Hello all,

We sell beginners' gadgets online and want our own foldable camera quadcopter drone, 100,000 a year. Most go out as single parcels, and most returns in this class are for broken arms, bent blades or a battery forced in the wrong way. It should come out of the box complete, with nothing for the customer to build.

Folded, with its propellers on, it must fit a tray of 230 x 210 x 80 mm and survive a parcel drop of 0.8 m. Ready to fly it should weigh 170 g. It must never pass 250 g, where many of our buyers would have to register it. We want 15 minutes in the air, on 22 W in hover. The battery is 3.7 V nominal, to suit the USB charging lead we already sell, and comes out for charging. It must pass UN 38.3 for shipping. With a half-drained battery the drone should still lift a quarter more than its own weight.

Beginners land badly: one leg must take ten times the drone's weight. They fly in dry weather, from 0 to 40 °C, and indoors, where there is no satellite signal but the drone should still hold its place over the floor. The picture goes live to a phone. The customer sets the view by hand, from level to at least 50 degrees down, and the camera must not touch flat ground at any setting. A damaged propeller should be a two-minute job with one small screwdriver.

The maker is a toy moulder with an electronics line. Its toolroom builds moulds without side slides. Final assembly is by hand, with screwdrivers and bench presses, and there is no soldering on that line.

Please let us know what you would propose.

Best regards,
Product manager

## Design

**What the brief asks of the structure**

The parts add up to an estimated 186 g: body 69, four arms 58, four rotors 18, camera head 4, battery 37. I size everything for that.

- Hover: 46 g of lift per rotor.
- Landing on one leg at ten times the weight: 0.186 × 9.81 × 10 = 18 N.
- Endurance: 22 W for a quarter of an hour is 5.5 Wh.

**Design decisions**

1. **The arms fold.** With rigid arms the rotor centres stand 200 x 193 mm apart. The pods alone then span 230 x 223 mm, too much for the tray even with the propellers off. So each arm turns 135° on a vertical pivot, front arms rearward and rear arms forward.

2. **Arm length follows from two pods meeting nose to nose.** The pivots are 136 mm apart along the body. A 52.5 mm arm reaches 51.4 mm along it when folded, which leaves 33.3 mm between rotor axes and 3.3 mm between the pods' 15 mm radii. A 55 mm arm would make them collide.

3. **Propellers of 152 mm.** Induced power rises as diameter falls: 126 mm would need a fifth more. At 190 mm the folded blades would fill the tray's 230 mm. They are moulded in PP, which bends before it breaks, in two hands.

4. **Geared motors, since direct drive fails on current.** A rotor needs about 6.4 mN m in hover. An 8.6 x 20 mm coreless motor gives 0.6 mN m per ampere, so direct drive would take 6.4 / 0.6 + 0.2 = 10.9 A.
   - With 62 : 9 teeth and 90 % efficiency, 1.9 A gives 0.6 × 1.7 × 6.89 × 0.9 = 6.3 mN m.
   - At the 2.9 A limit it gives 10 mN m.
   - The pinion is nylon and the gear acetal, because unlike plastics run together with less wear.

5. **A rotor shaft between two ball bearings.** The 304 steel shaft runs in 2 x 5 mm bearings 13.3 mm apart, one in the arm and one in the pod cap. The gear's hub floats 0.3 mm between them. Lift pushes the upper bearing against its shoulder, not out of its seat.

6. **The pod is also the leg.** The motor stands upright in it, so one moulding shields the can, carries the foot and closes the arm. The winding loses 1.9² × 0.26 = 0.9 W. Downwash enters holes in the cap, passes along the can and leaves through slots in the leg. Dry-weather use allows these openings.

7. **A click holds the arm, not a lock.** A closed acetal ring with two opposed lobes turns with the arm and drops into grooves just past each stop, so it draws the arm home. I estimate 0.10 N m to leave the click, or 0.045 without friction and with the preload lost to creep, against a rotor reaction of 0.01 N m. A knock in the folding direction folds the arm instead of breaking it, where a positive lock would pass it into the hinge. The other way, the stop takes the blow.

8. **The hinge post is part of the lower body.** It is 6 mm thick and hollow. A screw from below passes through it and draws the top shell down as the upper cheek, so no screw shows from above.

9. **The camera tilts about an axis near the front of its cheeks.** The bezel reaches 15.7 mm ahead of the axis and clears the ground by 2 mm at 60°. An axis in the middle of the cheeks, 3.8 mm further back, would drive it into the ground. Two O-rings hold the setting by friction. A second camera under the belly watches the floor to hold position.

10. **The battery is a keyed cartridge.** Its lower edges are chamfered and the lower corners of the tunnel's mouth filled, so an inverted pack stops there. A moulded latch catches 1.0 mm deep in the belly. A hood round the latch's tab ends level with it and takes part of the blow in a drop.

11. **Electrics are sized from the current limit.** Four motors at 2.9 A and 0.6 A of electronics make 12.2 A. The battery connector takes 15 A and the 20 C cell 36 A. Motor plugs are rated 3 A on 22 AWG leads; 2.9 A on the 26 AWG leads used here is to be tested. The control cuts all four motors when one has been blocked for 0.2 s.

12. **Leads go in with their plugs on.** Four 0.8 mm leads leave each arm through a slot in its eye, laid in through a 1.2 mm slit. Combs keep them clear of the body's seam. Nothing is soldered on the final line.

**How the pieces are made**

- **Housings, arms, legs, caps, camera parts and battery shells:** ABS, injection moulded, with walls of 1.0 to 1.2 mm. At 100,000 aircraft a year moulds are the plain choice. Every shape draws in one line: the camera unit splits on its tilt axis, and the latch is free on three sides.
- **Nose band, power button and lamp windows:** moulded PC.
- **Gears, click rings and propeller seats:** moulded; teeth and bore lie in the same mould half, so they run true.
- **Rotor shafts:** cold formed from wire and knurled, with both journals ground.
- **Spinners:** ABS, which takes chrome plating well.
- **Circuit boards:** one for flight, one for video and four for the arm lamps, populated on the maker's electronics line.
- **Bought:** motors, bearings, cell, cameras, connectors, nose lamps, power switch, O-rings, rubber feet and 40 tapping screws of 1.4 mm.

**Putting it together**

1. Press the bearings into arms and caps, and the pinions onto the motors. Then press the gear onto the shaft, slip the cap on and, with the shaft's foot on the anvil, press the propeller seat on, so that this force passes through no bearing.
2. Push the motor into the arm, add lamp and window, lay in the leads, and screw on the leg. Drop in the spindle, fasten its cap with two long screws from below, and stick on the foot.
3. Build the camera unit, and weld the battery round its cell.
4. Fit the nose band to the lower body and screw the camera unit under its belly. Then the flight board and the bay roof go in from above.
5. Set the click rings and arms on their posts and plug in the leads.
6. Fit the button, lower the top shell and drive eight screws from below.
7. Fit propellers by hand of rotation, then O-rings and spinners. Slide in the battery.

**Service:** pull off the spinner, undo one screw, and the propeller lifts off its two flats. The O-ring moves over to the new propeller.

**Verdicts against the brief**

- **170 g:** missed, at an estimated 186 g. The body alone can't lose 16 g, as most of its walls are only 1.0 mm. All the ABS mouldings, about 95 g by estimate, must go to walls of about 0.8 mm: that saves up to 95 × 0.2 = 19 g, or some 16 g if posts and bosses keep their size. If it falls short, the arm lamps go, which the brief doesn't ask for. It costs strength, so trial mouldings must show that such walls fill, and that they stand the parcel drop and the one-leg landing. **250 g limit:** met.
- **22 W in hover:** missed at the cell, by estimate. Motors take 4 × 1.9 A × 2.6 V = 19.8 W and electronics about 2.2 W, which makes 22 W. With the pack's own losses the cell gives 6.4 A × 3.7 V = 23.7 W. At 170 g all but the electronics' share falls, to about 21.5 × (170 / 186)^1.5 + 2.2 = 21 W in all. That is close to the limit, and must be measured in hover.
- **15 minutes:** missed. The cell is labelled 1,800 mAh, but I count on 1,500. At 6.4 A that is 14 minutes to empty, about 13 with a reserve for landing. Besides the lower weight it takes a cell, perhaps a dearer one, bought on 1,550 mAh measured at the new hover current, 21 / 3.7 = 5.7 A: that gives 1.55 × 3.7 × 60 / 21 = 16.4 minutes, or 15 with the reserve. Nothing is left over, so a timed flight at 170 g must confirm the cell before it is ordered in quantity.
- **Lift of 1.25 times the weight:** met by estimate, 4 × 66 / 186 = 1.4; to be tested.
- **Tray:** met, at 204 x 183 x 68 mm with the blades parked parallel at 45°. They pass less than 0.2 mm above the deck, and will touch its paint when the play in shafts and hinges adds up. So the propeller seats must grow by more than that play; the tray has 12 mm of height left.
- **One-leg landing:** to be tested. The arm sees about 18 MPa at its window. The hinge post could see 18 × 41.8 / 20.8 = 36 MPa if the upper cheek gives no help, which is near the yield of ABS, and the corner at its foot adds to it. The cheek's share must be worked out before release; if it is small, the post must be thicker.
- **Parcel drop, arms and blades in a crash, UN 38.3, 0 to 40 °C, live picture and position hold:** to be tested.
- **View 50° down:** met, 60°. **Camera off the ground:** met on a flat floor, by 2.2 mm less about 0.7 mm of hinge play; grass will touch it.
- **3.7 V, removable battery that fits one way, one-screwdriver propeller change:** met. That the change takes two minutes is to be tested. Whether your USB lead fits the pack's blade socket isn't shown: please tell me its plug, voltage and current.
- **No side slides, no soldering on the final line:** met. The undercuts that hold the spinner, 0.1 and 0.2 mm deep, are stripped from their moulds. The battery's weld needs an ultrasonic machine, which the maker must confirm.
- **Complete out of the box:** not yet. The aircraft comes assembled, but the handset for its 2.4 GHz receiver isn't in the model and must be added.

Two more points stay open. The plastic hinge has 0.2 mm of play over 11.9 mm, so a pod can lift about 0.9 mm; if that unsettles the flight, the bore must be tighter. The fine gear teeth have a contact ratio of only 1.27, and 1.1 with the centres 0.05 mm further apart, so the centre distance must be held closely and measured on trial arms.

The model that follows still has the 186 g build, the present cell and the present propeller seats. All three changes hold up its release, because all the moulds for ABS wait for the wall thickness, the battery case also for the cell's final size, and the propeller seats for their new height.

design.py (build123d, millimetres) builds the pieces and their assembly, and ends with product, the parts list, where each made piece names the folder of its shop programs. Its other words: bodies: what moves as one, the first standing still; joins: how the copies of a body hold; joints: a tree, each at 0 in the pose drawn; after: joints that move first; holds_by: the pair that keeps a setting, or hand, or load; stops: copies that meet at the end of a range; couples: gears, screws, belts and cables; cables: drawn only; order: each copy with the way it comes from, and how far; show: about six seconds of the product at work; comes_out: pulls right out; bends: pressed aside as the other moves; limbs: a latch, tab or flap that bends as part of its piece; yearly: how many are made in a year; spec: the ratings, loads, sizes and flows of such a product; drives: what moves each axis; balances: it walks, flies, swims or balances; tolerances: datums, sizes and fits that matter, by piece. Part 1 of 3:

FILE: design.py
"""K106 folding camera quadcopter. The nose points to -y, the aircraft's left is +x, the feet stand on z = 0."""

import functools
import math

from build123d import *


# Mouldings
WALL, COVER_WALL = 1.0, 1.1  # the thicker wall is that of pod caps and nose band
DRAFT = 1.0
RIB_DRAFT = 0.6
PLAY = 0.1
LEAD_IN = 0.3

# Tapping screws 1.4
SCREW, SCREW_HEAD, SCREW_HEAD_H = 1.4, 2.7, 1.16
SCREW_L, POD_SCREW_L = 6, 13
PILOT, PC_PILOT, CLEAR, BOSS, HEAD_ROOM, COLUMN = 1.1, 1.2, 1.6, 3.2, 3.1, 5.2

# O-rings that hold by friction
RING_CORD, RING_SQUEEZE = 1.0, 0.2

# Body
SPLIT = 37.2  # seam of top shell and lower body
BELLY = 21.0
TAIL, TAIL_HALF = 63.0, 18.3
SIDE_LEAN = 1.5
HALF_PLAN = [(18.5, -96.9, 3), (40, -78.5), (40, -36.3), (26, -18.3, 2), (26, 2, 100), (25, 26, 60), (23.2, 42, 3), (18.6, 48.5, 3), (TAIL_HALF, TAIL, 1.5)]
PLAN = [(0, -101.4, 60), *HALF_PLAN, *((-c[0], *c[1:]) for c in reversed(HALF_PLAN))]
BROW_X = 24.0  # crest of the ridges over the nose lamps
BODY_ROWS = [  # y, half width; deck: top, fall to the crest, foot of the ridge, its height; hull: bottom, rise to the bilge, bilge radius
    (-104, 31.2, 41.4, 1.8, 10.5, 4.2, 37.2, -1.2, 4),
    (-92, 32.0, 46.2, 3.3, 12.0, 4.3, 32.5, -0.5, 4),
    (-80, 33.0, 49.7, 3.9, 15.0, 3.5, 27.7, -0.5, 4),
    (-68, 33.8, 52.1, 3.8, 18.0, 1.9, 23.0, 0.0, 5),
    (-56, 34.8, 53.3, 3.2, 19.0, 0.3, 21.2, 0.3, 6),
    (-44, 35.5, 53.8, 3.0, 18.5, 0, BELLY, 0.3, 6),
    (-32, 35.8, 53.9, 3.0, 18.5, 0, BELLY, 0.3, 6),
    (-20, 35.8, 53.7, 3.0, 18.5, 0, BELLY, 0.3, 6),
    (-8, 35.8, 53.5, 3.3, 18.5, 0, BELLY, 0.4, 6),
    (4, 35.8, 53.2, 3.7, 18.5, 0, BELLY, 0.8, 6),
    (16, 35.8, 52.8, 4.0, 18.5, 0, BELLY, 2.2, 6),
    (28, 35.8, 52.2, 4.0, 18.5, 0, BELLY, 4.0, 6),
    (40, 35.8, 51.3, 3.6, 18.5, 0, BELLY, 4.6, 6),
    (52, 35.8, 50.0, 3.2, 18.5, 0, BELLY, 4.6, 6),
    (64, 35.8, 47.9, 2.0, 18.5, 0, BELLY, 4.6, 6)]
HAUNCH = [(17, 28), (34.6, 40.6, 1.5), (30.2, 62.2, 1.5), (15, 62.2)]  # step at the root of a rear stub
HAUNCH_TOP = 43.4
PANEL = [(3.1, -18.4, 1.2), (17.8, -18.4, 7), (17.2, 46.6, 7), (3.1, 46.6, 1.2)]
PANEL_DEPTH, PANEL_RIBS, PANEL_PITCH, PANEL_RIB = 0.6, 7, 1.9, 1.0
BODY_SCREWS = [(21, -77), (-21, -77), (24, 55), (-24, 55)]
BOSS_FOOT, BODY_SEAT = 35.2, 33.8  # end of the top shell's bosses, seat of their screws' heads
SHELL_BOSS, SHELL_COLUMN = 3.1, 5.6  # the bosses have 0.1 of room all round in the pivot posts, and 0.2 in the columns
SPRUE_PAD_Y = -20.0
SEAM_TABS = [(24.45, 12), (34.55, -35.5)]  # locate the top shell

# Stubs and fold hinges. In the frame of a stub or arm, x runs outward from the pivot, and the arm folds toward -y.
PIVOT_X, PIVOT_Y, ARM_ANGLE = 56.0, 68.0, 33.0
ARM_L, ARM_HALF = 52.5, 8.1
FOLD = 135.0
STUB_R, STUB_TAPER, STUB_FRONT_L, STUB_REAR_L = 10.2, 2.5, 40.0, 52.0
STUB_BOTTOM, FORK_BOTTOM, STUB_TOP = 24.0, 27.4, 41.4
HEEL, FORK_DEPTH = 5.5, 25.0
FOLDED_SIDE = (ARM_HALF + PLAY) / math.sin(math.radians(180 - FOLD))  # where the folded arm's side crosses y
FORK = [(-HEEL - PLAY, 16), (-HEEL - PLAY, FOLDED_SIDE - HEEL - PLAY), (-5 - FOLDED_SIDE, -5), (-FORK_DEPTH, -5), (-FORK_DEPTH, -16), (16, -16), (16, 16)]
POST, HUB, EYE_ROOF = 6.0, 9.0, 1.8  # pivot post, the arm's hub on it and the roof of its eye
DETENT_WELL, DETENT_LIFT, DETENT_FLANK, DETENT_TIP = 7.4, 0.38, 25, 0.8  # radius of the well; depth, flank angle and tip radius of lobes and grooves
DETENT_R, DETENT_WALL, DETENT_H = 6.85, 0.9, 2.1
CLICKS = (2.5, -FOLD - 2.5)  # the grooves lie past the open and the folded stop, so that the ring draws the arm onto them
KEY_W, KEY_R, KEY_ANGLES = 1.1, 5.7, (0, 180)  # keys of the hub, which turn the detent ring
DETENT_Z = STUB_BOTTOM + WALL + 0.15
COMB_X, COMB_Y, COMB_SLOT, COMB_FLOOR, COMB_TOP = -FORK_DEPTH, -1.0, 1.8, 37.9, 40.1  # combs that hold an arm's four leads clear of the seam

# Arms
ARM_BOTTOM, ARM_TOP = 27.6, 37.0
ARM_SEAM = ARM_BOTTOM + WALL
ARM_SCREW = (30.5, 3.0)
POD_R, BAND_R, BAND_TOP, BAND_ANGLE = 13.0, 15.0, 36.2, 76.0
POD_SCREW_R = 11.2
WINDOW_X, WINDOW_L, WINDOW_TOP, WINDOW_R = 18.0, 13.0, 34.8, 1.1
SPINE_END, LEAD_GATE_X = 28.5, 7.4  # the rib that carries the arm past its window, and the notch for the lamp's leads
WAY_FROM, WAY_TO, WAY_SLIT = 203, 292, 1.2  # the leads' slot in the eye, and the slit through which they are laid in
LAMP_BOARD_L, LAMP_BOARD_H, LAMP_BOARD_T, LAMP_BOARD_Y = 14.0, 6.8, 1.0, 3.2
LAMP_PAD_X = 4.2
LEG_FOOT, LEG_TOP_R, LEG_FOOT_R = 4.0, 7.1, 6.1
FIN_TOP, FIN_FOOT = (61.0, 4.0), (50.6, 3.0)  # centre and radius of the leg's outer edge
VENT_FOOT, VENT_W = 12.5, 1.2
FOOT_D = 8.0
CAP_STEP, CAP_TOP, CAP_R, CAP_LOBE_R, CAP_BLEND = 40.4, 42.4, 12.3, 6.3, 2.5
CAP_BOSS_D, CAP_BOSS_TOP, CAP_HOLE_D, CAP_HOLE_R = 7.8, 46.2, 2.4, 8.3

# Rotor drive, 62 : 9
MODULE, PINION_TEETH, GEAR_TEETH, SHIFT, BACKLASH = 0.3, 9, 62, 0.35, 0.05
PINION_ADDENDUM = 0.9  # in modules; the shifted teeth keep a land
MESH_PLAY, END_FLOAT = 0.04, 0.3  # the contact ratio is 1.27, and 1.1 with the centres 0.05 further apart
MOTOR_X = ARM_L - MODULE * (PINION_TEETH + GEAR_TEETH) / 2 - MESH_PLAY
MOTOR_D, MOTOR_L, MOTOR_SHAFT, MOTOR_SHAFT_L = 8.6, 20.0, 1.0, 5.0  # coreless motor 8620
MOTOR_Z, SLEEVE_FOOT, SLEEVE_GRIP = ARM_TOP - WALL, 25.5, 2.0
STAVES, STAVE_GAP, STEADY_TOP = (0, 120, -120), 3.2, 20.0  # the motor's seat, and the top of the leg's ribs round the can
AIR_HOLE, AIR_HOLES = 3.6, (9.2, 12.4)  # holes in the pod's deck, and their spacing
PINION_Z, PINION_H, GEAR_Z, GEAR_H = 37.4, 3.2, 37.8, 2.0
BEARING_BORE, BEARING_D, BEARING_H = 2.0, 5.0, 2.0  # MR52
LOWER_BEARING_Z, UPPER_BEARING_Z, BEARING_RELIEF = 29.9, 43.2, 3.9
SHAFT_Z, SHAFT_STEP, SHAFT_TOP, SHAFT_END_D = 29.4, 46.8, 51.0, 1.8
SHAFT_D, JOURNAL_ENDS, RUN_OUT = 2.1, (32.5, 42.5), 0.3  # the gear sits on the wire's size, between two ground journals
JOURNAL_D = BEARING_BORE - 0.01  # slides in the bearing
GEAR_HUB_D, GEAR_KNURL = 3.7, (35.0, 41.0)
GATE_NOTCH_W, GATE_NOTCH_H = 1.2, 0.5  # keeps the gate's vestige below the hub's thrust face
NECK_D, SPIGOT_D, SPIGOT_FLATS = 7.4, 4.6, 3.6

# Propellers
PROP_R, HUB_R, HUB_BOTTOM, HUB_TOP, PROP_PARTING = 76.0, 6.7, 52.3, 57.5, 54.0
HUB_WEB_TOP, SPINNER_SEAT_R, SPINNER_SEAT_TOP, SPINNER_TOP = 58.4, 5.5, 59.8, 68.2
SPINNER_RING, SPINNER_SQUEEZE = 9.0, 0.22  # O-ring 9 x 1 in a groove of the hub's collar; it grips the spinner and seals nothing
SPINNER_BORE_R, SPINNER_BEAD, SPINNER_MOUTH_R = 5.4, 0.1, 5.7  # the bead passes over the ring and lies behind it
COLLAR_GROOVE, COLLAR_LIP, COLLAR_TOP = 1.4, 0.2, 60.6  # lip and bead are stripped from their moulds
COLLAR_R = SPINNER_BORE_R - RING_CORD + SPINNER_SQUEEZE
COLLAR_PILOT_R = SPINNER_BORE_R - SPINNER_BEAD - PLAY
BLADE_EDGE = 0.75  # blunt enough to fill
BLADE_ROWS = [  # radius; leading edge: y, z; trailing edge: y, z; camber, thickness
    (4.9, 4.2, 57.2, -4.2, 54.2, 0.2, 1.5), (10, 6.0, 58.0, -6.4, 54.2, 0.5, 1.4), (16, 7.6, 58.8, -8.8, 54.2, 0.8, 1.3), (22, 8.7, 59.3, -10.3, 54.2, 1.0, 1.2),
    (29, 8.6, 59.3, -9.9, 54.2, 1.0, 1.15), (38, 8.0, 59.0, -9.1, 54.3, 0.9, 1.1), (48, 7.3, 58.6, -8.2, 54.5, 0.8, 1.05), (58, 6.6, 58.0, -7.3, 54.5, 0.7, 1.0),
    (67, 6.1, 57.4, -6.5, 54.4, 0.6, 1.0), (77, 5.5, 56.7, -5.7, 54.4, 0.5, 1.0)]
ROOT_NOTCH = [(-4.6, 54.9), (4.2, 58.2)]  # the spinner's skirt follows the blade's root down this slope
PROP_ANGLES = [51.5, 129.0, 124.0, 46.0]

# Nose band and its lamps
BAND_PROUD, BAND_END = 0.3, -84.2
BAND_FRONT = [(-40, 60), (-40, 33.2), (-27, 34.2), (-18, SPLIT), (18, SPLIT), (27, 34.2), (40, 33.2), (40, 60)]  # seen from ahead
LAMP_X, LAMP_Z, LED_D, LED_GRIP = 26.0, 40.2, 5.0, 2.0
LAMP_FRAME = [(19.6, 38.0, 0.8), (27, 35.5, 6), (31.2, 35.2, 0.8), (30.4, 44.2, 1.5), (24.5, 45.7, 6), (19.6, 43.6, 0.8)]
BAND_SCREW_X, BAND_SCREW_Y = 10.0, -92.4

# Lit power button
BUTTON_Y, BUTTON_L, BUTTON_W, BUTTON_WALL, BUTTON_FLANGE_Z, BUTTON_TRAVEL = -60.5, 23.4, 4.8, 1.2, 47.3, 0.25
BUTTON_GUIDE_Z = BUTTON_FLANGE_Z + 0.3  # the button rests on the switch, free of its guide
SWITCH_W, SWITCH_BODY_H, SWITCH_H, PLUNGER_D, PLUNGER_GRIP = 6.0, 3.5, 9.5, 3.5, 2.5  # tactile switch, which carries the button as its key cap

# Flight board
BOARD_T, BOARD_Z, BOARD_HALF, BOARD_FRONT, BOARD_REAR, BOARD_CORNER = 0.8, 33.0, 20.0, -68.0, -12.0, 2.0
LEAD_HOLE, SOCKET_HOLE = 0.8, 0.75
BOARD_TOP = BOARD_Z + BOARD_T
BOARD_SCREWS = [(x, y) for x in (16.8, -16.8) for y in (BOARD_FRONT + 3.2, BOARD_REAR - 3.2)]
SOCKET_X, SOCKET_PITCH, SOCKET_W, SOCKET_H, PLUG_TOP = 16.4, 2.0, 5.3, 7.7, 8.8  # JST PA
LAMP_PITCH, LAMP_SOCKET_W, LAMP_SOCKET_H, LAMP_PLUG_TOP, LAMP_HOLE = 1.5, 3.5, 4.5, 5.6, 0.7  # JST ZH
MOTOR_SOCKETS = [(x, y) for y in (-52, -28) for x in (SOCKET_X, -SOCKET_X)]
LAMP_SOCKETS = [(x, y) for y in (-59, -21) for x in (SOCKET_X, -SOCKET_X)]
NOSE_SOCKET, VIDEO_SOCKET = (-SOCKET_X, -40), (SOCKET_X, -40)
BLADE_PITCH, BLADE_PIN_Y, BLADE_Z = 5.0, -15.0, 26.5  # battery connector
BLADES_FRONT, BLADES_REAR, CRADLE_TOP = BLADE_PIN_Y - 2, -10.35, 31.0  # its body stands in a cradle of the belly
AERIAL_PAD = (-5.5, -53.5)

# Battery
CELL_T, CELL_W, CELL_L, CELL_FRONT, TAPE_T = 9.0, 30.0, 52.0, -1.5, 0.8  # pouch cell 903052
PACK_HALF, PACK_FRONT, PACK_REAR, PACK_Z, PACK_H = 16.5, -9.0, 64.5, 22.4, 11.5
PACK_TOP, CELL_MIDDLE = PACK_Z + PACK_H, PACK_Z + WALL + TAPE_T + CELL_T / 2
BAY_HALF, BAY_SILL = PACK_HALF + 0.25, PACK_Z - 0.25
PACK_KEY = 3.0  # the pack's lower edges are chamfered, and the bay's corners filled: upside down it stops at the mouth
ROOF_Z, ROOF_REAR = PACK_TOP + WALL + 0.2, 58.0
ROOF_SCREWS = [(x, y) for y in (-3, 50) for x in (19.0, -19.0)]
ROOF_COMB_X, ROOF_COMBS = 14.8, (37.5, 4.5)
GRIP_END, GRIP_RIDGE = TAIL + 6, 0.8
LATCH_W, LATCH_T, LATCH_ROOT, LATCH_CATCH, LATCH_BEND = 16.0, 1.4, 47.0, 60.4, 6.2  # about 5 N at the tab and 1.1 % strain lift the barb clear
BARB_W, BARB_L, LATCH_BARB, LATCH_PLAY, LATCH_ROOM = 8.0, 3.7, 1.4, 0.3, 3.3  # the barb catches 1.0 deep, and 0.8 with the pack against the roof
DIRECTOR_W, DIRECTOR_H = 0.5, 0.3  # energy director of the lid's weld
PACK_SOCKET_W, PACK_SOCKET_L = 9.0, 5.5

# Camera unit, about a point between its cheeks; the head is drawn about its tilt axis
CAMERA_Y, CAMERA_Z, TILT = -84.0, 19.2, 60.0
TILT_Y = -5.0  # the axis lies in the front of the cheeks, so that the bezel stays 2 above the ground at full tilt
HEAD_W, HEAD_H, HEAD_R, HEAD_L, BEZEL_L = 21.2, 15.4, 3.0, 12.7, 3.0
SNOUT_L, SNOUT_H = 9.0, 4.0  # leads the ribbon out of the head, and stops the head level
LENS_D = 8.6
CHEEK_Y, CHEEK_R, CHEEK_IN, CHEEK_OUT = -1.2, 7.7, 10.9, 17.8
TRUNNION_D, TRUNNION_END, RING_X = 4.0, 14.7, 12.7  # with O-rings 4 x 1
CHEEK_SCREWS, CHEEK_SEAT = [(13.8, 3.6), (-13.8, 3.6)], -2.2  # they keep the rings squeezed
BOX_HALF, BOX_FRONT, BOX_REAR, BOX_DEPTH, LID_TOP = 15.2, 9.0, 72.0, 6.7, 1.6
BOX_SCREWS = [(x, y) for x in (12.4, -12.4) for y in (BOX_FRONT + 3.2, BOX_REAR - 3.2)]
RIBBON_W, STOP_HALF = 13.0, 6.5
VIDEO_HALF, VIDEO_FRONT, VIDEO_REAR, VIDEO_Z, VIDEO_CORNER = 12.9, 15.5, 57.5, -4.5, 1.0
VIDEO_PADS = [(10.8, 42 + k * SOCKET_PITCH) for k in (-1, 0, 1)]
VIDEO_WAY = (6.4, 9.6, 1.0)  # holes in lid and belly, which pass the video lead's plug
VIDEO_MODULE = (-3.9, 36.5)
FLOW_Y, FLOW_W, FLOW_LENS_D = 65.0, 8.0, 5.6  # downward camera

WIRE = 0.8  # 28 AWG in PVC, or, to the motors, 26 AWG in thin PTFE


def tan(degrees):
    return math.tan(math.radians(degrees))


def polar(r, degrees, x=0.0):
    return x + r * math.cos(math.radians(degrees)), r * math.sin(math.radians(degrees))


def outline(corners, inset=0.0, z=0.0):
    """A closed wire through corners (x, y) or (x, y, radius), moved inward by inset."""
    spots, turns, edges = [Vector(c[0], c[1], z) for c in corners], [], []
    way = math.copysign(1, sum(a.X * b.Y - b.X * a.Y for a, b in zip(spots, spots[1:] + spots[:1])))
    for k, (p, corner) in enumerate(zip(spots, corners)):
        a, b = (p - spots[k - 1]).normalized(), (spots[(k + 1) % len(spots)] - p).normalized()
        turn = math.atan2(a.cross(b).Z, a.dot(b))
        p = p + Vector(-a.Y - b.Y, a.X + b.X) * (way * inset / (1 + a.dot(b)))
        r = max(corner[2] - inset * way * math.copysign(1, turn), 0.15) if corner[2:] else 0
        run = r * math.tan(abs(turn) / 2)
        turns.append((p - a * run, p + (b - a).normalized() * r * (1 / math.cos(turn / 2) - 1), p + b * run))
    for (start, middle, end), after in zip(turns, turns[1:] + turns[:1]):
        if (end - start).length > 1e-6:
            edges.append(Edge.make_three_point_arc(start, middle, end))
        if (after[0] - end).length > 1e-6:
            edges.append(Edge.make_line(end, after[0]))
    return Wire(edges)


def rect(x0, x1, y0, y1, r=0):
    return [(x, y, r) if r else (x, y) for x, y in ((x0, y0), (x1, y0), (x1, y1), (x0, y1))]


def centred(w, h, r=0, at=(0, 0)):
    return rect(at[0] - w / 2, at[0] + w / 2, at[1] - h / 2, at[1] + h / 2, r)


def prism(corners, z0, z1, draft=DRAFT, inset=0.0, lead=0.0, bevel=0.0):
    """A drafted prism that has its size at z0 and narrows toward z1. It starts lead before z0, and ends in a bevel."""
    way = math.copysign(1, z1 - z0)
    steps = [(z0 - way * lead, 0), *([(z1 - way * bevel, 0), (z1, bevel)] if bevel else [(z1, 0)])]
    return Solid.make_loft([outline(corners, inset + (z - z0) * way * tan(draft) + more, z) for z, more in steps], ruled=True)


def pin(d, z0, z1, at=(0, 0), draft=RIB_DRAFT):
    """A round boss or core pin of diameter d at z0, which narrows toward z1."""
    plane, length = Plane((*at, z0), z_dir=(0, 0, z1 - z0)), abs(z1 - z0)
    return Solid.make_cone(d / 2, d / 2 - length * tan(draft), length, plane) if draft else Solid.make_cylinder(d / 2, length, plane)


def lead_in(d, z, way, at=(0, 0), size=LEAD_IN):
    """The chamfer at the mouth z of a bore that runs on in the direction way."""
    return pin(d + 2 * size + 0.2, z - 0.1 * way, z + (size + 0.1) * way, at, 45)


def pilot(at, z0, z1):
    return pin(PILOT, z0, z1, at, 0)


def block(x0, x1, y0, y1, z0, z1):
    return Solid.make_box(abs(x1 - x0), abs(y1 - y0), abs(z1 - z0), Plane((min(x0, x1), min(y0, y1), min(z0, z1))))


def forward(solid):
    """Turns a solid that was drawn as seen from ahead: its y becomes z, and its z runs toward the nose."""
    return solid.rotate(Axis.X, 90)


def along_x(corners, x0, x1):
    """A prism between x0 and x1, with corners (y, z)."""
    return Plane.YZ * prism(corners, x0, x1, 0)


def along_y(corners, y0, y1):
    """A prism between y0 and y1, with corners (x, z)."""
    return forward(prism(corners, -y0, -y1, 0))


def comb(foot):
    """A rib across x with a slot, into which four leads are pressed."""
    slot = prism(centred(4, COMB_SLOT), COMB_FLOOR, COMB_TOP + 1, -RIB_DRAFT)
    return prism(centred(1.2, COMB_SLOT + 2.4), COMB_TOP, foot, -RIB_DRAFT) - slot


def both_sides(*solids, about=Plane.YZ):
    return [*solids, *(s.mirror(about) for s in solids)]


def at_stubs(front, rear=None):
    """Four copies of what is drawn in a stub's frame."""
    place = Pos(PIVOT_X, PIVOT_Y) * Rot(0, 0, ARM_ANGLE)
    return both_sides((place * front).mirror(Plane.XZ), place * (rear or front))


PIVOTS = [(x, y) for x in (PIVOT_X, -PIVOT_X) for y in (PIVOT_Y, -PIVOT_Y)]


def skin(halves, steps, wall):
    """A smooth solid along y through half sections, each from the middle to the foot of its straight side; wall moves the surface inward."""
    grid = [[Vector(x, row[0], z) for x, z in [*((-x, z) for x, z in half[:0:-1]), *half]] for row, half in zip(BODY_ROWS, halves)]
    way, wires = math.copysign(1, halves[0][0][1] - halves[0][-1][1]), []
    for i, row in enumerate(grid):
        sides, points = [(b - a).normalized() for a, b in zip(row, row[1:])], []
        for j, p in enumerate(row):
            across = sides[0] if j < 2 else sides[-1] if j > len(row) - 3 else sides[j - 1] + sides[j]
            normal = (grid[min(i + 1, len(grid) - 1)][j] - grid[max(i - 1, 0)][j]).cross(across).normalized() * way
            points.append(p + Vector(normal.X, 0, normal.Z) * (wall / (1 - normal.Y ** 2)))
        ends = [(points[1] - points[0]).normalized(), (points[-1] - points[-2]).normalized()]
        curve = Edge.make_spline(points[1:-1], ends, parameters=[*(-s for s in steps[:0:-1]), *steps], scale=False)
        wires.append(Wire([Edge.make_line(points[0], points[1]), curve, Edge.make_line(points[-2], points[-1]), Edge.make_line(points[-1], points[0])]))
    return Solid.make_loft(wires)


def flank(half, z):
    return half - abs(z - SPLIT) * tan(SIDE_LEAN)


@functools.cache
def crown(wall=0.0):
    """The top shell's deck, ridges and shoulders."""
    halves = []
    for _, half, top, fall, foot, ridge, *_ in BODY_ROWS:
        deck = [(x, top - fall * (x / BROW_X) ** 2) for x in (0, 0.5 * foot, 0.85 * foot, foot)]
        deck += [(x := foot + (BROW_X - foot) * t, top - fall * (x / BROW_X) ** 2 + ridge * rise) for t, rise in ((0.33, 0.42), (0.66, 0.85), (1, 1))]
        edge, crest = SPLIT + 1.5, deck[-1][1]
        for angle in (20, 42, 66):
            x = BROW_X + (flank(half, edge) - BROW_X) * math.sin(math.radians(angle)) ** 0.9
            deck.append((x, edge + (crest - 0.15 * (x - BROW_X) - edge) * math.cos(math.radians(angle)) ** 0.9))
        halves.append([*deck, (flank(half, edge), edge), (half + 7 * tan(SIDE_LEAN), SPLIT - 7)])
    return skin(halves, [0, 8.3, 14.1, 16.6, 19.1, 21.6, 24.1, 28, 31.8, 35.8, 39.8], wall)


@functools.cache
def hull(wall=0.0):
    """The lower body's belly, bilges and chin."""
    halves = []
    for _, half, *_, bottom, rise, r in BODY_ROWS:
        edge = bottom + rise + r
        side = half + (edge - SPLIT) * tan(SIDE_LEAN)
        belly = [(x, bottom) for x in (0, 8, 14, 18)] + [(18 + (side - r - 18) * t, bottom + rise * t * t) for t in (0.5, 1)]
        bilge = [(side - r + r * math.sin(math.radians(a)), edge - r * math.cos(math.radians(a)) * (1 - 0.02 * rise)) for a in (30, 60)]
        halves.append([*belly, *bilge, (side, edge), (half + 10 * tan(SIDE_LEAN), SPLIT + 10)])
    return skin(halves, [0, 8, 14, 18, 23.4, 28.8, 31.7, 34.6, 37.5], wall)


def stub(length):
    tip, root = STUB_R * tan(45 - STUB_TAPER / 2), STUB_R * tan(45 - STUB_TAPER / 2) + (length + STUB_R) * tan(STUB_TAPER)
    return [(-length, -root), (STUB_R, -tip, STUB_R), (STUB_R, tip, STUB_R), (-length, root)]


def upper_body(wall=0.0):
    """The top shell's outside, or the room inside it."""
    lead, bevel = 2 * bool(wall), 0 if wall else 0.6
    stubs = at_stubs(*(prism(stub(length), SPLIT, STUB_TOP - wall, inset=wall, lead=lead, bevel=bevel) for length in (STUB_FRONT_L, STUB_REAR_L)))
    haunches = both_sides(prism(HAUNCH, SPLIT, HAUNCH_TOP - wall, inset=wall, lead=lead, bevel=bevel))
    return (prism(PLAN, SPLIT, 60, inset=wall, lead=lead) & crown(wall)).fuse(*stubs, *haunches)


def lower_body(wall=0.0):
    """The lower body's outside, or the room inside it."""
    lead, bevel = 2 * bool(wall), 0 if wall else 0.5
    stubs = at_stubs(*(prism(stub(length), SPLIT, STUB_BOTTOM + wall, inset=wall, lead=lead, bevel=bevel) for length in (STUB_FRONT_L, STUB_REAR_L)))
    haunches = both_sides(prism(HAUNCH, SPLIT, STUB_BOTTOM + wall, inset=wall, lead=lead))
    return (prism(PLAN, SPLIT, BELLY - 2, inset=wall, lead=lead) & hull(wall)).fuse(*stubs, *haunches)


def band_opening():
    """What the nose band takes from the top shell."""
    return block(-45, 45, -110, BAND_END + PLAY, 30, 58) - prism(PLAN, SPLIT, 60, inset=COVER_WALL + PLAY, lead=8)


def band_notches():
    """What the lamp corners of the nose band take from the lower body."""
    return forward(prism(BAND_FRONT, -BAND_END - PLAY, 110, 0))


def fork_gaps():
    return at_stubs(prism(FORK, FORK_BOTTOM, SPLIT + 3, -RIB_DRAFT))


def pack_keys(inset=0.0):
    """What lies outside the chamfers of the pack's two lower edges."""
    x, z = PACK_HALF - PACK_KEY - inset * math.sqrt(2), PACK_Z
    return both_sides(along_y([(x - 2, z - 2), (x + 8, z - 2), (x + 8, z + 8)], PACK_FRONT - 2, GRIP_END + 2))


def battery_opening():
    return prism(rect(-BAY_HALF, BAY_HALF, TAIL - 4, TAIL + 3), BAY_SILL, SPLIT + 3, -RIB_DRAFT).cut(*pack_keys(PACK_HALF - BAY_HALF))


def button_outline(grow=0.0):
    return centred(BUTTON_W + 2 * grow, BUTTON_L + 2 * grow, BUTTON_W / 2 + grow, (0, BUTTON_Y))


def panel_pads(depth):
    """The wall steps inward under each ribbed panel."""
    return both_sides(prism(PANEL, 56, 44, inset=-WALL - 0.2) - crown(depth))


def box_bosses():
    return [(x, y + CAMERA_Y) for x, y in BOX_SCREWS]


def shell_boss(at, top):
    return pin(SHELL_BOSS, BOSS_FOOT + LEAD_IN, top, at, -RIB_DRAFT) + pin(SHELL_BOSS, BOSS_FOOT + LEAD_IN, BOSS_FOOT, at, 45)


def make_top_shell():
    ribs = [block(x - PANEL_RIB / 2, x + PANEL_RIB / 2, -30, 60, 40, 60) for x in (PANEL[0][0] + 1.45 + k * PANEL_PITCH for k in range(PANEL_RIBS))]
    ribs = [rib & prism(PANEL, 43, 58, 0, inset=0.85) for rib in ribs]
    with BuildPart() as shell:
        add(upper_body())
        add(upper_body(WALL).cut(*panel_pads(WALL + PANEL_DEPTH)), mode=Mode.SUBTRACT)
        add(band_opening(), mode=Mode.SUBTRACT)
        add(both_sides(prism(PANEL, 44, 57, 0).cut(*ribs) - crown(PANEL_DEPTH)), mode=Mode.SUBTRACT)
        # guide of the button
        add(prism(button_outline(1.25), BUTTON_GUIDE_Z, 56, -DRAFT) & crown(WALL / 2))
        add(prism(button_outline(0.2), BUTTON_GUIDE_Z, 56, RIB_DRAFT, lead=1), mode=Mode.SUBTRACT)
        add(prism(button_outline(0.2 + LEAD_IN), BUTTON_GUIDE_Z, BUTTON_GUIDE_Z + 2 * LEAD_IN, 45, lead=PLAY), mode=Mode.SUBTRACT)
        # screw bosses, and thrust rings over the arms
        for at in PIVOTS:
            add(pin(HUB, SPLIT, STUB_TOP - WALL / 2, at, -DRAFT) - pin(POST + 0.3, SPLIT - 1, STUB_TOP, at))
            add(shell_boss(at, STUB_TOP - WALL / 2))
        add([shell_boss(at, 56) & crown(WALL / 2) for at in BODY_SCREWS[:2]])
        add([shell_boss(at, HAUNCH_TOP - WALL / 2) for at in BODY_SCREWS[2:]])
        add([pilot(at, BOSS_FOOT, STUB_TOP - WALL) for at in PIVOTS + BODY_SCREWS], mode=Mode.SUBTRACT)
    return shell.part


def detent_lobe():
    """The outline of a lobe on +x, and of its groove."""
    apex = DETENT_WELL + DETENT_LIFT + DETENT_TIP * (1 / math.cos(math.radians(DETENT_FLANK)) - 1)
    shoulder, root = DETENT_WELL - 0.2, DETENT_R - DETENT_WALL + 0.2
    half = (apex - shoulder) / tan(DETENT_FLANK)
    return [(apex, 0, DETENT_TIP), (shoulder, half), (root, half + 0.7), (root, -half - 0.7), (shoulder, -half)]


def detent_well():
    """A pair of grooves for the open arm and a pair for the folded one; there is no click between."""
    floor = STUB_BOTTOM + WALL
    grooves = [prism(detent_lobe(), floor, FORK_BOTTOM + 1, 0).rotate(Axis.Z, click + side) for click in CLICKS for side in (90, -90)]
    return pin(2 * DETENT_WELL, floor, FORK_BOTTOM + 1, draft=0).fuse(*grooves)


def make_lower_body():
    floor, bay_front, cradle = STUB_BOTTOM + WALL, PACK_FRONT - PLAY, PACK_SOCKET_W / 2 + PLAY
    tray = (prism(stub(STUB_FRONT_L), floor, FORK_BOTTOM + 1, -DRAFT, inset=WALL + 0.25) & prism(FORK, floor, FORK_BOTTOM + 1, -DRAFT, inset=0.3)) - pin(2 * DETENT_WELL + 2.1, floor - 1, FORK_BOTTOM + 2)
    gaps = [prism(rect(10, 25, y0, y1), PACK_Z + 4, SPLIT, -10) for y0, y1 in ((2, 18), (28, 42))]
    guide = [(BAY_HALF, bay_front - 1.1), (BAY_HALF + 1.15, bay_front - 1.1), (BAY_HALF + 1.15, TAIL - 0.8, 0.8), (BAY_HALF, TAIL - 0.8)]
    inside = [
        *both_sides(prism(guide, BAY_SILL, ROOF_Z, RIB_DRAFT, lead=3).cut(*gaps),  # battery guide, which runs into the tail's wall
                    prism(rect(BLADE_PITCH / 2 + 0.7, BAY_HALF + 0.6, BLADES_REAR + 0.03, bay_front), PACK_Z, CRADLE_TOP, RIB_DRAFT, lead=3),  # battery stop, and rear of the cradle
                    prism(rect(cradle, cradle + 1.15, BLADES_FRONT - 4, bay_front - 0.5), PACK_Z, CRADLE_TOP - 1, RIB_DRAFT, lead=3),  # side of the cradle
                    block(11, 12.2, bay_front - 0.5, TAIL - 0.6, BELLY, PACK_Z - 0.05),  # rail
                    *(prism(rect(x - 2, x + 0.7, y - 0.5, y + 0.5), SPLIT - 0.5, BELLY, -RIB_DRAFT).fuse(block(x - 2, x, y - 0.5, y + 0.5, SPLIT - 0.5, SPLIT + 1.5)) for x, y in SEAM_TABS),
                    prism(centred(5.2, 1.0, at=(BAND_SCREW_X, BAND_SCREW_Y + 0.5)), LAMP_Z + 1.6, 30, -RIB_DRAFT)),
        *(pin(BOSS, BOARD_Z, BELLY, at, -RIB_DRAFT) for at in BOARD_SCREWS),
        *(pin(BOSS, ROOF_Z, BELLY, at, -RIB_DRAFT) for at in ROOF_SCREWS[:2]),
        *(pin(BOSS, CAMERA_Z + SCREW_L + 1, BELLY, at, -RIB_DRAFT) for at in box_bosses()),
        prism(rect(-cradle - 0.5, cradle + 0.5, BLADES_FRONT - 1.25, BLADES_FRONT - 0.03), PACK_Z, CRADLE_TOP, RIB_DRAFT, lead=3),  # front of the cradle, which takes the push of the pack
        *(pin(SHELL_COLUMN, SPLIT - 0.2, BELLY, at, -RIB_DRAFT) for at in BODY_SCREWS[:2])]
    with BuildPart() as body:
        add(lower_body())
        add(lower_body(WALL).cut(*at_stubs(prism(FORK, floor, SPLIT + 3, RIB_DRAFT, inset=-1.25, lead=1))), mode=Mode.SUBTRACT)
        add(band_notches(), mode=Mode.SUBTRACT)
        add(battery_opening(), mode=Mode.SUBTRACT)
        # forks: the arm's way, room for its eye, the hollow cheek, the detent's well and the pivot post
        add(fork_gaps(), mode=Mode.SUBTRACT)
        add([pin(2 * ARM_HALF + 0.5, FORK_BOTTOM, SPLIT + 1, at, -RIB_DRAFT) for at in PIVOTS], mode=Mode.SUBTRACT)
        add(at_stubs(tray), mode=Mode.SUBTRACT)
        add(at_stubs(detent_well()), mode=Mode.SUBTRACT)
        add([pin(POST + 0.1, floor - 0.5, SPLIT, at) for at in PIVOTS])
        add([pin(SHELL_COLUMN, SPLIT - 0.2, floor - 0.5, at, -RIB_DRAFT) for at in BODY_SCREWS[2:]])
        add([pin(BOSS, ROOF_Z, floor - 0.5, at, -RIB_DRAFT) for at in ROOF_SCREWS[2:]])
        add(at_stubs(Pos(COMB_X, COMB_Y) * comb(floor - 0.5).fuse(prism(rect(-0.45, 0.45, -3.4, -1.5), SPLIT - 1, floor - 0.5, -RIB_DRAFT))))
        add([feature & hull(WALL / 2) for feature in inside])
        add(prism(rect(-cradle + PLAY, cradle - PLAY, BLADES_FRONT - 0.5, BLADES_REAR + 0.5), CRADLE_TOP, CRADLE_TOP - 1, 30, lead=PLAY), mode=Mode.SUBTRACT)  # the cradle's lead-in
        # under the chin: pads for the camera unit
        add([pin(BOSS + 0.4, CAMERA_Z + LID_TOP, 30, at, -DRAFT) - hull(WALL / 2) for at in [*box_bosses(), (0, SPRUE_PAD_Y)]])
        # screws
        for places, bore, mouth in ((PIVOTS, SHELL_BOSS + 2 * PLAY, SPLIT), (BODY_SCREWS, SHELL_BOSS + 4 * PLAY, SPLIT - 0.2)):
            hole = pin(HEAD_ROOM - 0.2, BODY_SEAT, BELLY - 1, draft=-RIB_DRAFT).fuse(pin(CLEAR + PLAY, BODY_SEAT, BOSS_FOOT, draft=0), pin(bore, BOSS_FOOT, SPLIT + 1, draft=-DRAFT), lead_in(bore, mouth, -1))
            add([Pos(*at) * hole for at in places], mode=Mode.SUBTRACT)
        add([pilot(at, BOARD_Z, BOARD_Z - SCREW_L) for at in BOARD_SCREWS] + [pilot(at, ROOF_Z, ROOF_Z - SCREW_L) for at in ROOF_SCREWS], mode=Mode.SUBTRACT)
        add([pilot(at, CAMERA_Z, CAMERA_Z + SCREW_L) for at in box_bosses()], mode=Mode.SUBTRACT)
        add(both_sides(prism(centred(CLEAR, 3, at=(BAND_SCREW_X, BAND_SCREW_Y + 0.5)), LAMP_Z - CLEAR / 2, LAMP_Z + 3, -DRAFT)), mode=Mode.SUBTRACT)
        # belly: the latch's window, the way of the video lead, and vents
        belly = [rect(-BARB_W / 2 - 0.6, BARB_W / 2 + 0.6, LATCH_CATCH - BARB_L - 0.2, LATCH_CATCH + LATCH_PLAY), centred(*VIDEO_WAY, (VIDEO_PADS[1][0], VIDEO_PADS[1][1] + CAMERA_Y)),
                 *(centred(16, 2, 1, (0, y)) for y in range(0, 45, 6))]
        add([prism(hole, BELLY - 1, BELLY + 3, 0) for hole in belly], mode=Mode.SUBTRACT)
    return body.part


def nose_inside(inset):
    return prism(PLAN, SPLIT, 60, inset=inset, lead=8)


def lamp_oval(grow=0.0):
    return centred(9.6 + 2 * grow, 7 + 2 * grow, 3.5 + grow, (LAMP_X - 0.7, LAMP_Z))


def make_nose_band():
    back = -BAND_END
    with BuildPart() as band:
        add((nose_inside(-BAND_PROUD) & crown(-BAND_PROUD)) & forward(prism(BAND_FRONT, back, 110, 0)))
        add(nose_inside(COVER_WALL), mode=Mode.SUBTRACT)
        add(block(-17.5, 17.5, -105, -90, 39.3, 39.9) - nose_inside(0), mode=Mode.SUBTRACT)  # line across the nose
        # lamps: the back of the bowl, the lamp's sleeve, the sunk frame, the bowl and the bore
        add(both_sides((forward(prism(lamp_oval(1.0), back + 0.6, 100, -RIB_DRAFT)) & nose_inside(0.5)) - nose_inside(2.6)))
        add(both_sides(forward(pin(LED_D + 2.3, back, 100, (LAMP_X, LAMP_Z), -RIB_DRAFT)) & nose_inside(0.7)))
        add(both_sides(forward(prism(LAMP_FRAME, back, 100, 0)) - nose_inside(0.05)), mode=Mode.SUBTRACT)
        add(both_sides(forward(prism(lamp_oval(), back + 1.4, 100, -RIB_DRAFT)) - nose_inside(1.5)), mode=Mode.SUBTRACT)
        add(both_sides(forward(pin(LED_D + 0.06, back - 1, 100, (LAMP_X, LAMP_Z), 0)), forward(pin(LED_D + 0.1, back + LED_GRIP, 100, (LAMP_X, LAMP_Z), -DRAFT))), mode=Mode.SUBTRACT)
        # screw bosses
        add(both_sides(forward(pin(BOSS + 0.1, -BAND_SCREW_Y, 102, (BAND_SCREW_X, LAMP_Z), -RIB_DRAFT)) & nose_inside(0.5)))
        add(both_sides(forward(pin(PC_PILOT, -BAND_SCREW_Y, -BAND_SCREW_Y + SCREW_L - 0.5, (BAND_SCREW_X, LAMP_Z), 0))), mode=Mode.SUBTRACT)
    return band.part


def make_power_button():
    at, plunger_top, stem = (0, BUTTON_Y), BOARD_TOP + SWITCH_H, PLUNGER_D + 2.1
    with BuildPart() as button:
        add(prism(button_outline(), BUTTON_FLANGE_Z, 56, RIB_DRAFT) & crown(-0.3))
        add(prism(button_outline(1.1), BUTTON_FLANGE_Z - BUTTON_WALL, BUTTON_FLANGE_Z))
        hollow = prism(button_outline(-BUTTON_WALL), BUTTON_FLANGE_Z, 56, RIB_DRAFT, lead=2) - prism(centred(8, stem + 0.3, at=at), BUTTON_FLANGE_Z - 2, 56, -RIB_DRAFT)
        add(hollow & crown(BUTTON_WALL - 0.3), mode=Mode.SUBTRACT)
        # hollow stem, pressed onto the switch's plunger
        add(pin(stem, plunger_top - PLUNGER_GRIP, BUTTON_FLANGE_Z - BUTTON_WALL, at, -RIB_DRAFT))
        add([pin(PLUNGER_D - 0.02, plunger_top - PLUNGER_GRIP, plunger_top, at, 0), lead_in(PLUNGER_D, plunger_top - PLUNGER_GRIP, 1, at)], mode=Mode.SUBTRACT)
        add(pin(BUTTON_W - 2 * BUTTON_WALL + 0.1, plunger_top, 56, at) & crown(BUTTON_WALL - 0.3), mode=Mode.SUBTRACT)
    return button.part


def roof_ramp():
    """The underside of the ramp that leads the pack in from the tail's opening, as (y, z)."""
    return [(ROOF_REAR, ROOF_Z), (TAIL - PLAY, SPLIT - 1.05)]


def make_bay_roof():
    top, middle = ROOF_Z + WALL, (PACK_FRONT + ROOF_REAR) / 2
    with BuildPart() as roof:
        with BuildSketch(Plane.XY.offset(ROOF_Z)):
            with Locations((0, middle)):
                RectangleRounded(2 * BAY_HALF + 2, ROOF_REAR - PACK_FRONT, 1.2)
            with Locations((0, middle - 3.5)):
                with GridLocations(10, 11, 3, 5):
                    Circle(3.6, mode=Mode.SUBTRACT)
            with Locations(*[(x - math.copysign(1.5, x), y) for x, y in ROOF_SCREWS]):
                SlotOverall(7, 4)
            with Locations(*ROOF_SCREWS):
                Circle(CLEAR / 2, mode=Mode.SUBTRACT)
        extrude(amount=WALL)
        # the ramp ends under the top shell's rim, which holds it down
        add(along_x([*roof_ramp(), (TAIL - PLAY, SPLIT - 0.05), (TAIL - 1.7, SPLIT - 0.05), (ROOF_REAR, top)], -PACK_HALF, PACK_HALF))
        add([prism(centred(WALL, ROOF_REAR - PACK_FRONT - 1, at=(x, middle)), top, top + 1) for x in (-5, 5)])
        add(prism(centred(2 * PACK_HALF, WALL, at=(0, ROOF_SCREWS[-1][1])), top, top + 2))
        add(both_sides(*(Pos(ROOF_COMB_X, y) * Rot(0, 0, 90) * comb(top) for y in ROOF_COMBS)))
    return roof.part


def arm_outline():
    return [(ARM_L, -ARM_HALF), (ARM_L, ARM_HALF), (-ARM_HALF, ARM_HALF, ARM_HALF), (-ARM_HALF, -ARM_HALF, ARM_HALF)]


def heel_outline():
    """The corner of the eye that stops the open arm."""
    return rect(-HEEL, 3, 0, ARM_HALF - 0.05)


def pod_band(z0, z1, wall=0.0, draft=DRAFT, edge=0.0):
    """The band round the pod's outer side, which takes a propeller guard."""
    sector = [(ARM_L - 0.5, 0), polar(25, -BAND_ANGLE, ARM_L), (ARM_L + 25, 0), polar(25, BAND_ANGLE, ARM_L)]
    band = pin(2 * (BAND_R - wall), z0, z1, (ARM_L, 0), draft)
    return (band.fillet(edge, [band.edges().sort_by(Axis.Z)[-1]]) if edge else band) & prism(sector, z0, z1 + 1, draft, inset=wall, lead=1)


def arm_room(wall):
    pod = pin(2 * (POD_R - wall), ARM_SEAM - 1, ARM_TOP - wall, (ARM_L, 0), DRAFT)
    return prism(arm_outline(), ARM_SEAM, ARM_TOP - wall, inset=wall, lead=1, bevel=0.9 - 0.6 * wall).fuse(pod, pod_band(ARM_SEAM - 1, BAND_TOP - wall, wall))


def window_notch():
    foot, top = WINDOW_L / 2 + tan(DRAFT), WINDOW_L / 2 - (WINDOW_TOP - ARM_SEAM) * tan(DRAFT)
    return Pos(WINDOW_X, 0) * along_y([(-foot, ARM_SEAM - 1), (foot, ARM_SEAM - 1), (top, WINDOW_TOP, WINDOW_R), (-top, WINDOW_TOP, WINDOW_R)], ARM_HALF - 1.8, ARM_HALF + 1.8)


def wire_way():
    """The slot in the top of the eye, through which the leads rise into the stub."""
    sector, outer, inner = [(0, 0), polar(12, WAY_FROM - 8), polar(12, 250), polar(12, WAY_TO)], ARM_HALF - 1.4, HUB / 2 + 0.15
    slot = (pin(2 * outer, MOTOR_Z - 1, ARM_TOP + 1) - pin(2 * inner, MOTOR_Z - 2, ARM_TOP + 2, draft=-RIB_DRAFT)) & prism(sector, MOTOR_Z - 1, ARM_TOP + 1)
    return slot + pin(outer - inner - 0.1, MOTOR_Z - 1, ARM_TOP + 1, polar((outer + inner) / 2, WAY_TO - 1))


def wire_slit():
    """Opens that slot to the outside, so that the leads are laid in with their plugs on."""
    return prism(rect(ARM_HALF - 1.9, ARM_HALF + 1, -WAY_SLIT / 2, WAY_SLIT / 2), ARM_TOP, ARM_SEAM - 1, -RIB_DRAFT, lead=1).rotate(Axis.Z, WAY_FROM)


def round_motor(solid, angles):
    return [Pos(MOTOR_X, 0) * Rot(0, 0, angle) * solid for angle in angles]


POD_SCREWS = [(ARM_L, POD_SCREW_R), (ARM_L, -POD_SCREW_R)]

def make_arm_a():
    rotor, motor, roof = (ARM_L, 0), (MOTOR_X, 0), ARM_TOP - WALL / 2
    with BuildPart() as arm:
        add(prism(arm_outline(), ARM_SEAM, ARM_TOP, bevel=0.9))
        add(prism(heel_outline(), ARM_SEAM, ARM_TOP, bevel=0.9))
        add(pin(2 * POD_R, ARM_SEAM, ARM_TOP, rotor, DRAFT))
        add(pod_band(ARM_SEAM, BAND_TOP, edge=0.8))
        add(arm_room(WALL).cut(*(pin(BOSS + 0.5, ARM_SEAM, ARM_TOP, at, -DRAFT) for at in POD_SCREWS)), mode=Mode.SUBTRACT)
        add(window_notch(), mode=Mode.SUBTRACT)
        # hub on the pivot post, with a thicker roof, two ribs and two keys, whose bevels lead them into the detent ring
        add(pin(HUB - 0.15, DETENT_Z, roof, draft=-RIB_DRAFT))
        ribs = [prism(rect(POST / 2, 12, -KEY_W / 2, KEY_W / 2), ARM_SEAM + PLAY, roof, -RIB_DRAFT).rotate(Axis.Z, angle) for angle in (65, 180)]
        pad = prism(rect(6.5, 19, -9, 1.5 * WALL - ARM_HALF), ARM_SEAM + 1 + PLAY, roof, -RIB_DRAFT)  # where the folded arm lies on its stop
        add([brace & arm_room(WALL / 2) for brace in (*ribs, pad, block(-9, 9.5, -9, 9, ARM_TOP - EYE_ROOF, roof))])
        add([prism(rect(POST / 2, KEY_R, -KEY_W / 2, KEY_W / 2), ARM_SEAM + PLAY, DETENT_Z, RIB_DRAFT, bevel=LEAD_IN).rotate(Axis.Z, angle) for angle in KEY_ANGLES])
        # a spine and a lintel make up for the window: the section modulus there is 31 mm3, and 34 in the plain channel
        gate = along_y([(-1.3, ARM_SEAM), (1.3, ARM_SEAM), (1.2, ARM_SEAM + 1.1, 0.8), (-1.2, ARM_SEAM + 1.1, 0.8)], -2, 2)
        add(prism(rect(POST / 2, SPINE_END, -KEY_W / 2, KEY_W / 2), ARM_SEAM + PLAY, roof, -RIB_DRAFT) - Pos(LEAD_GATE_X, 0) * gate)
        add(prism(centred(WINDOW_L + 6, 2, at=(WINDOW_X, ARM_HALF - 1.45)), WINDOW_TOP, roof, -RIB_DRAFT) & arm_room(WALL / 2))
        add([pin(POST + 0.3, DETENT_Z, ARM_TOP + 1), lead_in(POST + 0.3, DETENT_Z, 1, size=0.2), wire_way(), wire_slit()], mode=Mode.SUBTRACT)
        # seat of the motor: three staves, tied to the bearing's tower and the walls, grip the upper 6 of the can and guide 10; air passes between them
        add(pin(MOTOR_D + 2.3, SLEEVE_FOOT, roof, motor, -RIB_DRAFT))
        add([tie & arm_room(WALL / 2) for tie in round_motor(prism(rect(MOTOR_D / 2 + 0.5, 9, -WALL / 2, WALL / 2), ARM_SEAM + 0.5, roof, -RIB_DRAFT), STAVES)])
        add(pin(MOTOR_D - 0.08, MOTOR_Z - SLEEVE_GRIP, SLEEVE_FOOT, motor, -RIB_DRAFT), mode=Mode.SUBTRACT)
        add([pin(MOTOR_D - 0.08, SLEEVE_FOOT, MOTOR_Z, motor, 0), lead_in(MOTOR_D + 0.05, SLEEVE_FOOT, 1, motor), pin(4.8, MOTOR_Z, ARM_TOP, motor, 0)], mode=Mode.SUBTRACT)
        add(round_motor(prism(rect(-5.9, -3, -STAVE_GAP / 2, STAVE_GAP / 2), MOTOR_Z, SLEEVE_FOOT - 1, -RIB_DRAFT), STAVES), mode=Mode.SUBTRACT)
        # the downwash that enters the cap goes through the deck, along the can and out of the leg's slots
        with Locations((*rotor, ARM_TOP)):
            with GridLocations(*AIR_HOLES, 2, 2):
                Hole(AIR_HOLE / 2, WALL + 0.2)
        # tower of the lower bearing
        add(pin(BEARING_D + 2.1, LOWER_BEARING_Z - WALL, roof, rotor, -DRAFT))
        add([pin(BEARING_D - 0.05, LOWER_BEARING_Z, ARM_TOP, rotor, 0), pin(BEARING_D + 0.3, LOWER_BEARING_Z + BEARING_H + 0.3, ARM_TOP, rotor, -DRAFT),
             pin(BEARING_RELIEF, LOWER_BEARING_Z - 2, LOWER_BEARING_Z, rotor, 0)], mode=Mode.SUBTRACT)
        # rim that centres the cap
        rim = pin(2 * (POD_R - COVER_WALL - 0.2), ARM_TOP, ARM_TOP + 1, rotor, 3) - pin(2 * (POD_R - COVER_WALL - 1.3), ARM_TOP, ARM_TOP + 1, rotor, -3)
        add(rim.cut(block(ARM_L - 1.9, ARM_L + 1.9, -20, 20, ARM_TOP - 1, CAP_TOP), block(0, ARM_L - 8.5, -20, 20, ARM_TOP - 1, CAP_TOP)))
        # holders of the window and the lamp board
        holder = prism(rect(5.7, 8.2, LAMP_BOARD_Y - 1.2, ARM_HALF - 2.3), ARM_SEAM, roof, -RIB_DRAFT)
        holder -= prism(rect(0, LAMP_BOARD_L / 2 + 2 * PLAY, LAMP_BOARD_Y - PLAY, LAMP_BOARD_Y + LAMP_BOARD_T + PLAY), MOTOR_Z - 0.3, ARM_SEAM - 1, -RIB_DRAFT)
        add([Pos(WINDOW_X, 0) * h for h in both_sides(holder)])
        # screws
        add(pin(BOSS, ARM_SEAM, roof, ARM_SCREW, -RIB_DRAFT))
        add([pilot(ARM_SCREW, ARM_SEAM, ARM_BOTTOM + SCREW_L + 0.3), pin(PILOT, ARM_BOTTOM + SCREW_L + 0.3, MOTOR_Z, ARM_SCREW, 2), *(pin(CLEAR + 0.1, ARM_SEAM, ARM_TOP, at) for at in POD_SCREWS)], mode=Mode.SUBTRACT)
    return arm.part


def mirrored(part):
    with BuildPart() as other:
        add(part)
        mirror(about=Plane.XZ, mode=Mode.REPLACE)
    return other.part


def make_arm_b():
    return mirrored(make_arm_a())


def leg_body(wall=0.0, top=ARM_BOTTOM):
    """The leg: round about the motor, and drawn out under the pod."""
    wires = []
    for z in (LEG_FOOT + max(wall, 0), top):
        t = (z - LEG_FOOT) / (ARM_BOTTOM - LEG_FOOT)
        r0, x1, r1 = (a + (b - a) * t for a, b in zip((LEG_FOOT_R, *FIN_FOOT), (LEG_TOP_R, *FIN_TOP)))
        r0, x1, r1 = r0 - wall, x1 - 0.1 * wall, r1 - wall
        angle = math.degrees(math.acos((r0 - r1) / (x1 - MOTOR_X)))
        nose = [(*polar(r0, turn, MOTOR_X), z) for turn in (angle, 90 + angle / 2, 180, -90 - angle / 2, -angle)]
        fin = [(*polar(r1, turn, x1), z) for turn in (-angle, 0, angle)]
        arcs = [Edge.make_three_point_arc(*points) for points in (nose[:3], nose[2:], fin)]
        wires.append(Wire([*arcs[:2], Edge.make_line(nose[-1], fin[0]), arcs[2], Edge.make_line(fin[-1], nose[0])]))
    return Solid.make_loft(wires, ruled=True)


def leg_vents():
    half, top = VENT_W / 2, ARM_SEAM + 3
    mouth = half + (top - VENT_FOOT) * tan(RIB_DRAFT)
    slot = along_x([(-half, VENT_FOOT, half - 0.05), (half, VENT_FOOT, half - 0.05), (mouth, top), (-mouth, top)], 2.5, 9)
    slots = [Pos(MOTOR_X + along, 0) * Rot(0, 0, angle) * slot for along, angle in ((0, 140), (0, 104), (3.2, 85), (6.4, 85))]
    return [s & leg_body(-0.05, ARM_SEAM + 2) for s in both_sides(*slots, about=Plane.XZ)]


def make_leg_a():
    with BuildPart() as leg:
        add(leg_body())
        fillet(leg.edges().group_by(Axis.Z)[0], 1.0)
        # the plate that closes arm and pod from below
        add(prism(arm_outline(), ARM_SEAM, ARM_BOTTOM, 0))
        add(prism(heel_outline(), ARM_SEAM, ARM_BOTTOM, 0))
        add([pin(2 * POD_R, ARM_BOTTOM, ARM_SEAM, (ARM_L, 0), 0), pod_band(ARM_BOTTOM, ARM_SEAM, draft=0)])
        add([leg_body(WALL, ARM_SEAM), *leg_vents()], mode=Mode.SUBTRACT)
        # three ribs round the foot of the can, a step under it, and lips inside the arm's walls: the motor is shut in without its seat's grip
        steady = prism(rect(MOTOR_D / 2 + PLAY, 22, -0.45, 0.45), STEADY_TOP, LEG_FOOT, -RIB_DRAFT) - lead_in(MOTOR_D + 2 * PLAY, STEADY_TOP, -1, size=0.5)
        step = prism(rect(MOTOR_X + 2.2, MOTOR_X + 6, -0.45, 0.45), MOTOR_Z - MOTOR_L - PLAY, LEG_FOOT, -RIB_DRAFT)
        add([rib & leg_body(WALL / 2) for rib in (*round_motor(steady, (0, 122, -122)), step)])
        inner = ARM_HALF - WALL - PLAY
        add([block(8, 34, -inner, -inner + 0.9, ARM_SEAM, ARM_SEAM + 1), block(27.5, 35, inner - 0.9, inner, ARM_SEAM, ARM_SEAM + 1)])
        with BuildSketch(Plane.XY.offset(ARM_BOTTOM)):
            Circle((HUB + PLAY) / 2)
            for angle in KEY_ANGLES:
                Rectangle(KEY_R + 2 * PLAY, KEY_W + 3 * PLAY, rotation=angle, align=(Align.MIN, Align.CENTER))
        extrude(amount=WALL, mode=Mode.SUBTRACT)
        with Locations(*[(*at, ARM_SEAM) for at in (ARM_SCREW, *POD_SCREWS)]):
            Hole(CLEAR / 2, 2)
    return leg.part


def make_leg_b():
    return mirrored(make_leg_a())


def cap_outline(r, lobe_r, blend, z):
    """A circle about the rotor, blended into one about the motor."""
    reach, a, b = ARM_L - MOTOR_X, r + blend, lobe_r + blend
    x = -(a * a - b * b + reach * reach) / (2 * reach)
    rotor, motor, centre = Vector(0, 0, z), Vector(-reach, 0, z), Vector(x, math.sqrt(a * a - x * x), z)
    start, end = centre + (rotor - centre) * (blend / a), centre + (motor - centre) * (blend / b)
    half = [Vector(r, 0, z), start, centre + ((start + end) / 2 - centre).normalized() * blend, end, Vector(-reach - lobe_r, 0, z)]
    ring = [*half[1:], *(Vector(p.X, -p.Y, z) for p in half[-2::-1]), start]
    return Wire([Edge.make_three_point_arc(*ring[k:k + 3]) for k in range(0, 8, 2)])


def cap_body(wall=0.0):
    """The pod's cap about the rotor's axis, in two tiers, with a lobe over the pinion."""
    tiers = []
    for back, top, edge in ((0, CAP_STEP, 0.5), (POD_R - 0.15 - CAP_R, CAP_TOP, 1.1)):
        insets = [(z, back + wall + (z - ARM_TOP) * tan(DRAFT)) for z in (ARM_TOP - bool(wall), top - wall)]
        tier = Solid.make_loft([cap_outline(POD_R - 0.15 - inset, CAP_LOBE_R - inset, CAP_BLEND + inset, z) for z, inset in insets], ruled=True)
        tiers.append(tier.fillet(edge - wall - 0.05, tier.edges().group_by(Axis.Z)[-1]) if edge - wall > 0.3 else tier)
    return tiers[0].fuse(tiers[1])


def make_pod_cap():
    seat_top, screws = UPPER_BEARING_Z + BEARING_H, [(0, y) for _, y in POD_SCREWS]
    with BuildPart() as cap:
        add(cap_body())
        add(cap_body(COVER_WALL).cut(*(prism(centred(BOSS, 2.9, 0.8, at), ARM_TOP, CAP_TOP, -RIB_DRAFT, lead=2) for at in screws)), mode=Mode.SUBTRACT)
        with BuildSketch(Plane.XZ):
            r = CAP_BOSS_D / 2
            Polygon((0, CAP_TOP - 0.5), (r + 1.2, CAP_TOP - 0.5), (r + 1.2, CAP_TOP), (r, CAP_TOP + 1), (r - 0.05, CAP_BOSS_TOP - 0.3), (r - 0.35, CAP_BOSS_TOP), (0, CAP_BOSS_TOP), align=None)
        revolve(axis=Axis.Z)
        # seat of the upper bearing, and the screws' pilots
        add([pin(BEARING_D - 0.05, CAP_TOP - 2, seat_top, draft=0), pin(BEARING_D + 0.1, UPPER_BEARING_Z, CAP_TOP - 2, draft=-15), pin(BEARING_RELIEF, seat_top, CAP_BOSS_TOP, draft=0)], mode=Mode.SUBTRACT)
        tip = ARM_BOTTOM + POD_SCREW_L
        add([pilot(at, ARM_TOP, tip) for at in screws], mode=Mode.SUBTRACT)
        add([pin(PILOT - 0.3, tip, tip + 0.5, at, 15) for at in screws], mode=Mode.SUBTRACT)  # room for the screw's point
        with Locations((0, 0, CAP_TOP)):
            with PolarLocations(CAP_HOLE_R, 8, -140, 280, endpoint=True):
                Hole(CAP_HOLE_D / 2, COVER_WALL + 0.2)
            with Locations((MOTOR_X - ARM_L, 0), (-6.6, 0)):
                Hole(1.0, COVER_WALL + 0.2)
    return cap.part


def make_detent_ring():
    """A closed ring, which the hub's keys turn and which goes oval between clicks. Its two lobes lie opposite, so they put no load on the pivot.
    A lobe has a rate of 29 N/mm. In a click it is bent 0.1 (3 N, 12 MPa), between clicks 0.38 (11 N, 1.7 % strain).
    The arm leaves its stop at 0.03 N m and its click at 0.10 N m, 1.9 N at the pod; without friction or preload the click still holds 0.045, and a rotor gives 0.01 at most."""
    with BuildPart() as ring:
        with BuildSketch():
            Circle(DETENT_R)
            Circle(DETENT_R - DETENT_WALL, mode=Mode.SUBTRACT)
            add([Face(outline(detent_lobe())).rotate(Axis.Z, side) for side in (90, -90)])
            with GridLocations(2 * DETENT_R - DETENT_WALL - 1.8, KEY_W + DETENT_WALL, 2, 2):
                Rectangle(1.8, DETENT_WALL)
        extrude(amount=DETENT_H)
    return ring.part


def make_arm_window():
    """Lies with its outer face toward +z."""
    high = WINDOW_TOP - ARM_SEAM
    with BuildPart() as window:
        with BuildSketch():
            Rectangle(WINDOW_L + 2, high - 0.1)
        extrude(amount=-WALL)
        with BuildSketch():
            RectangleRounded(WINDOW_L - 0.4, high - 0.25, WINDOW_R)
        extrude(amount=WALL + 0.15, taper=DRAFT)
    return window.part
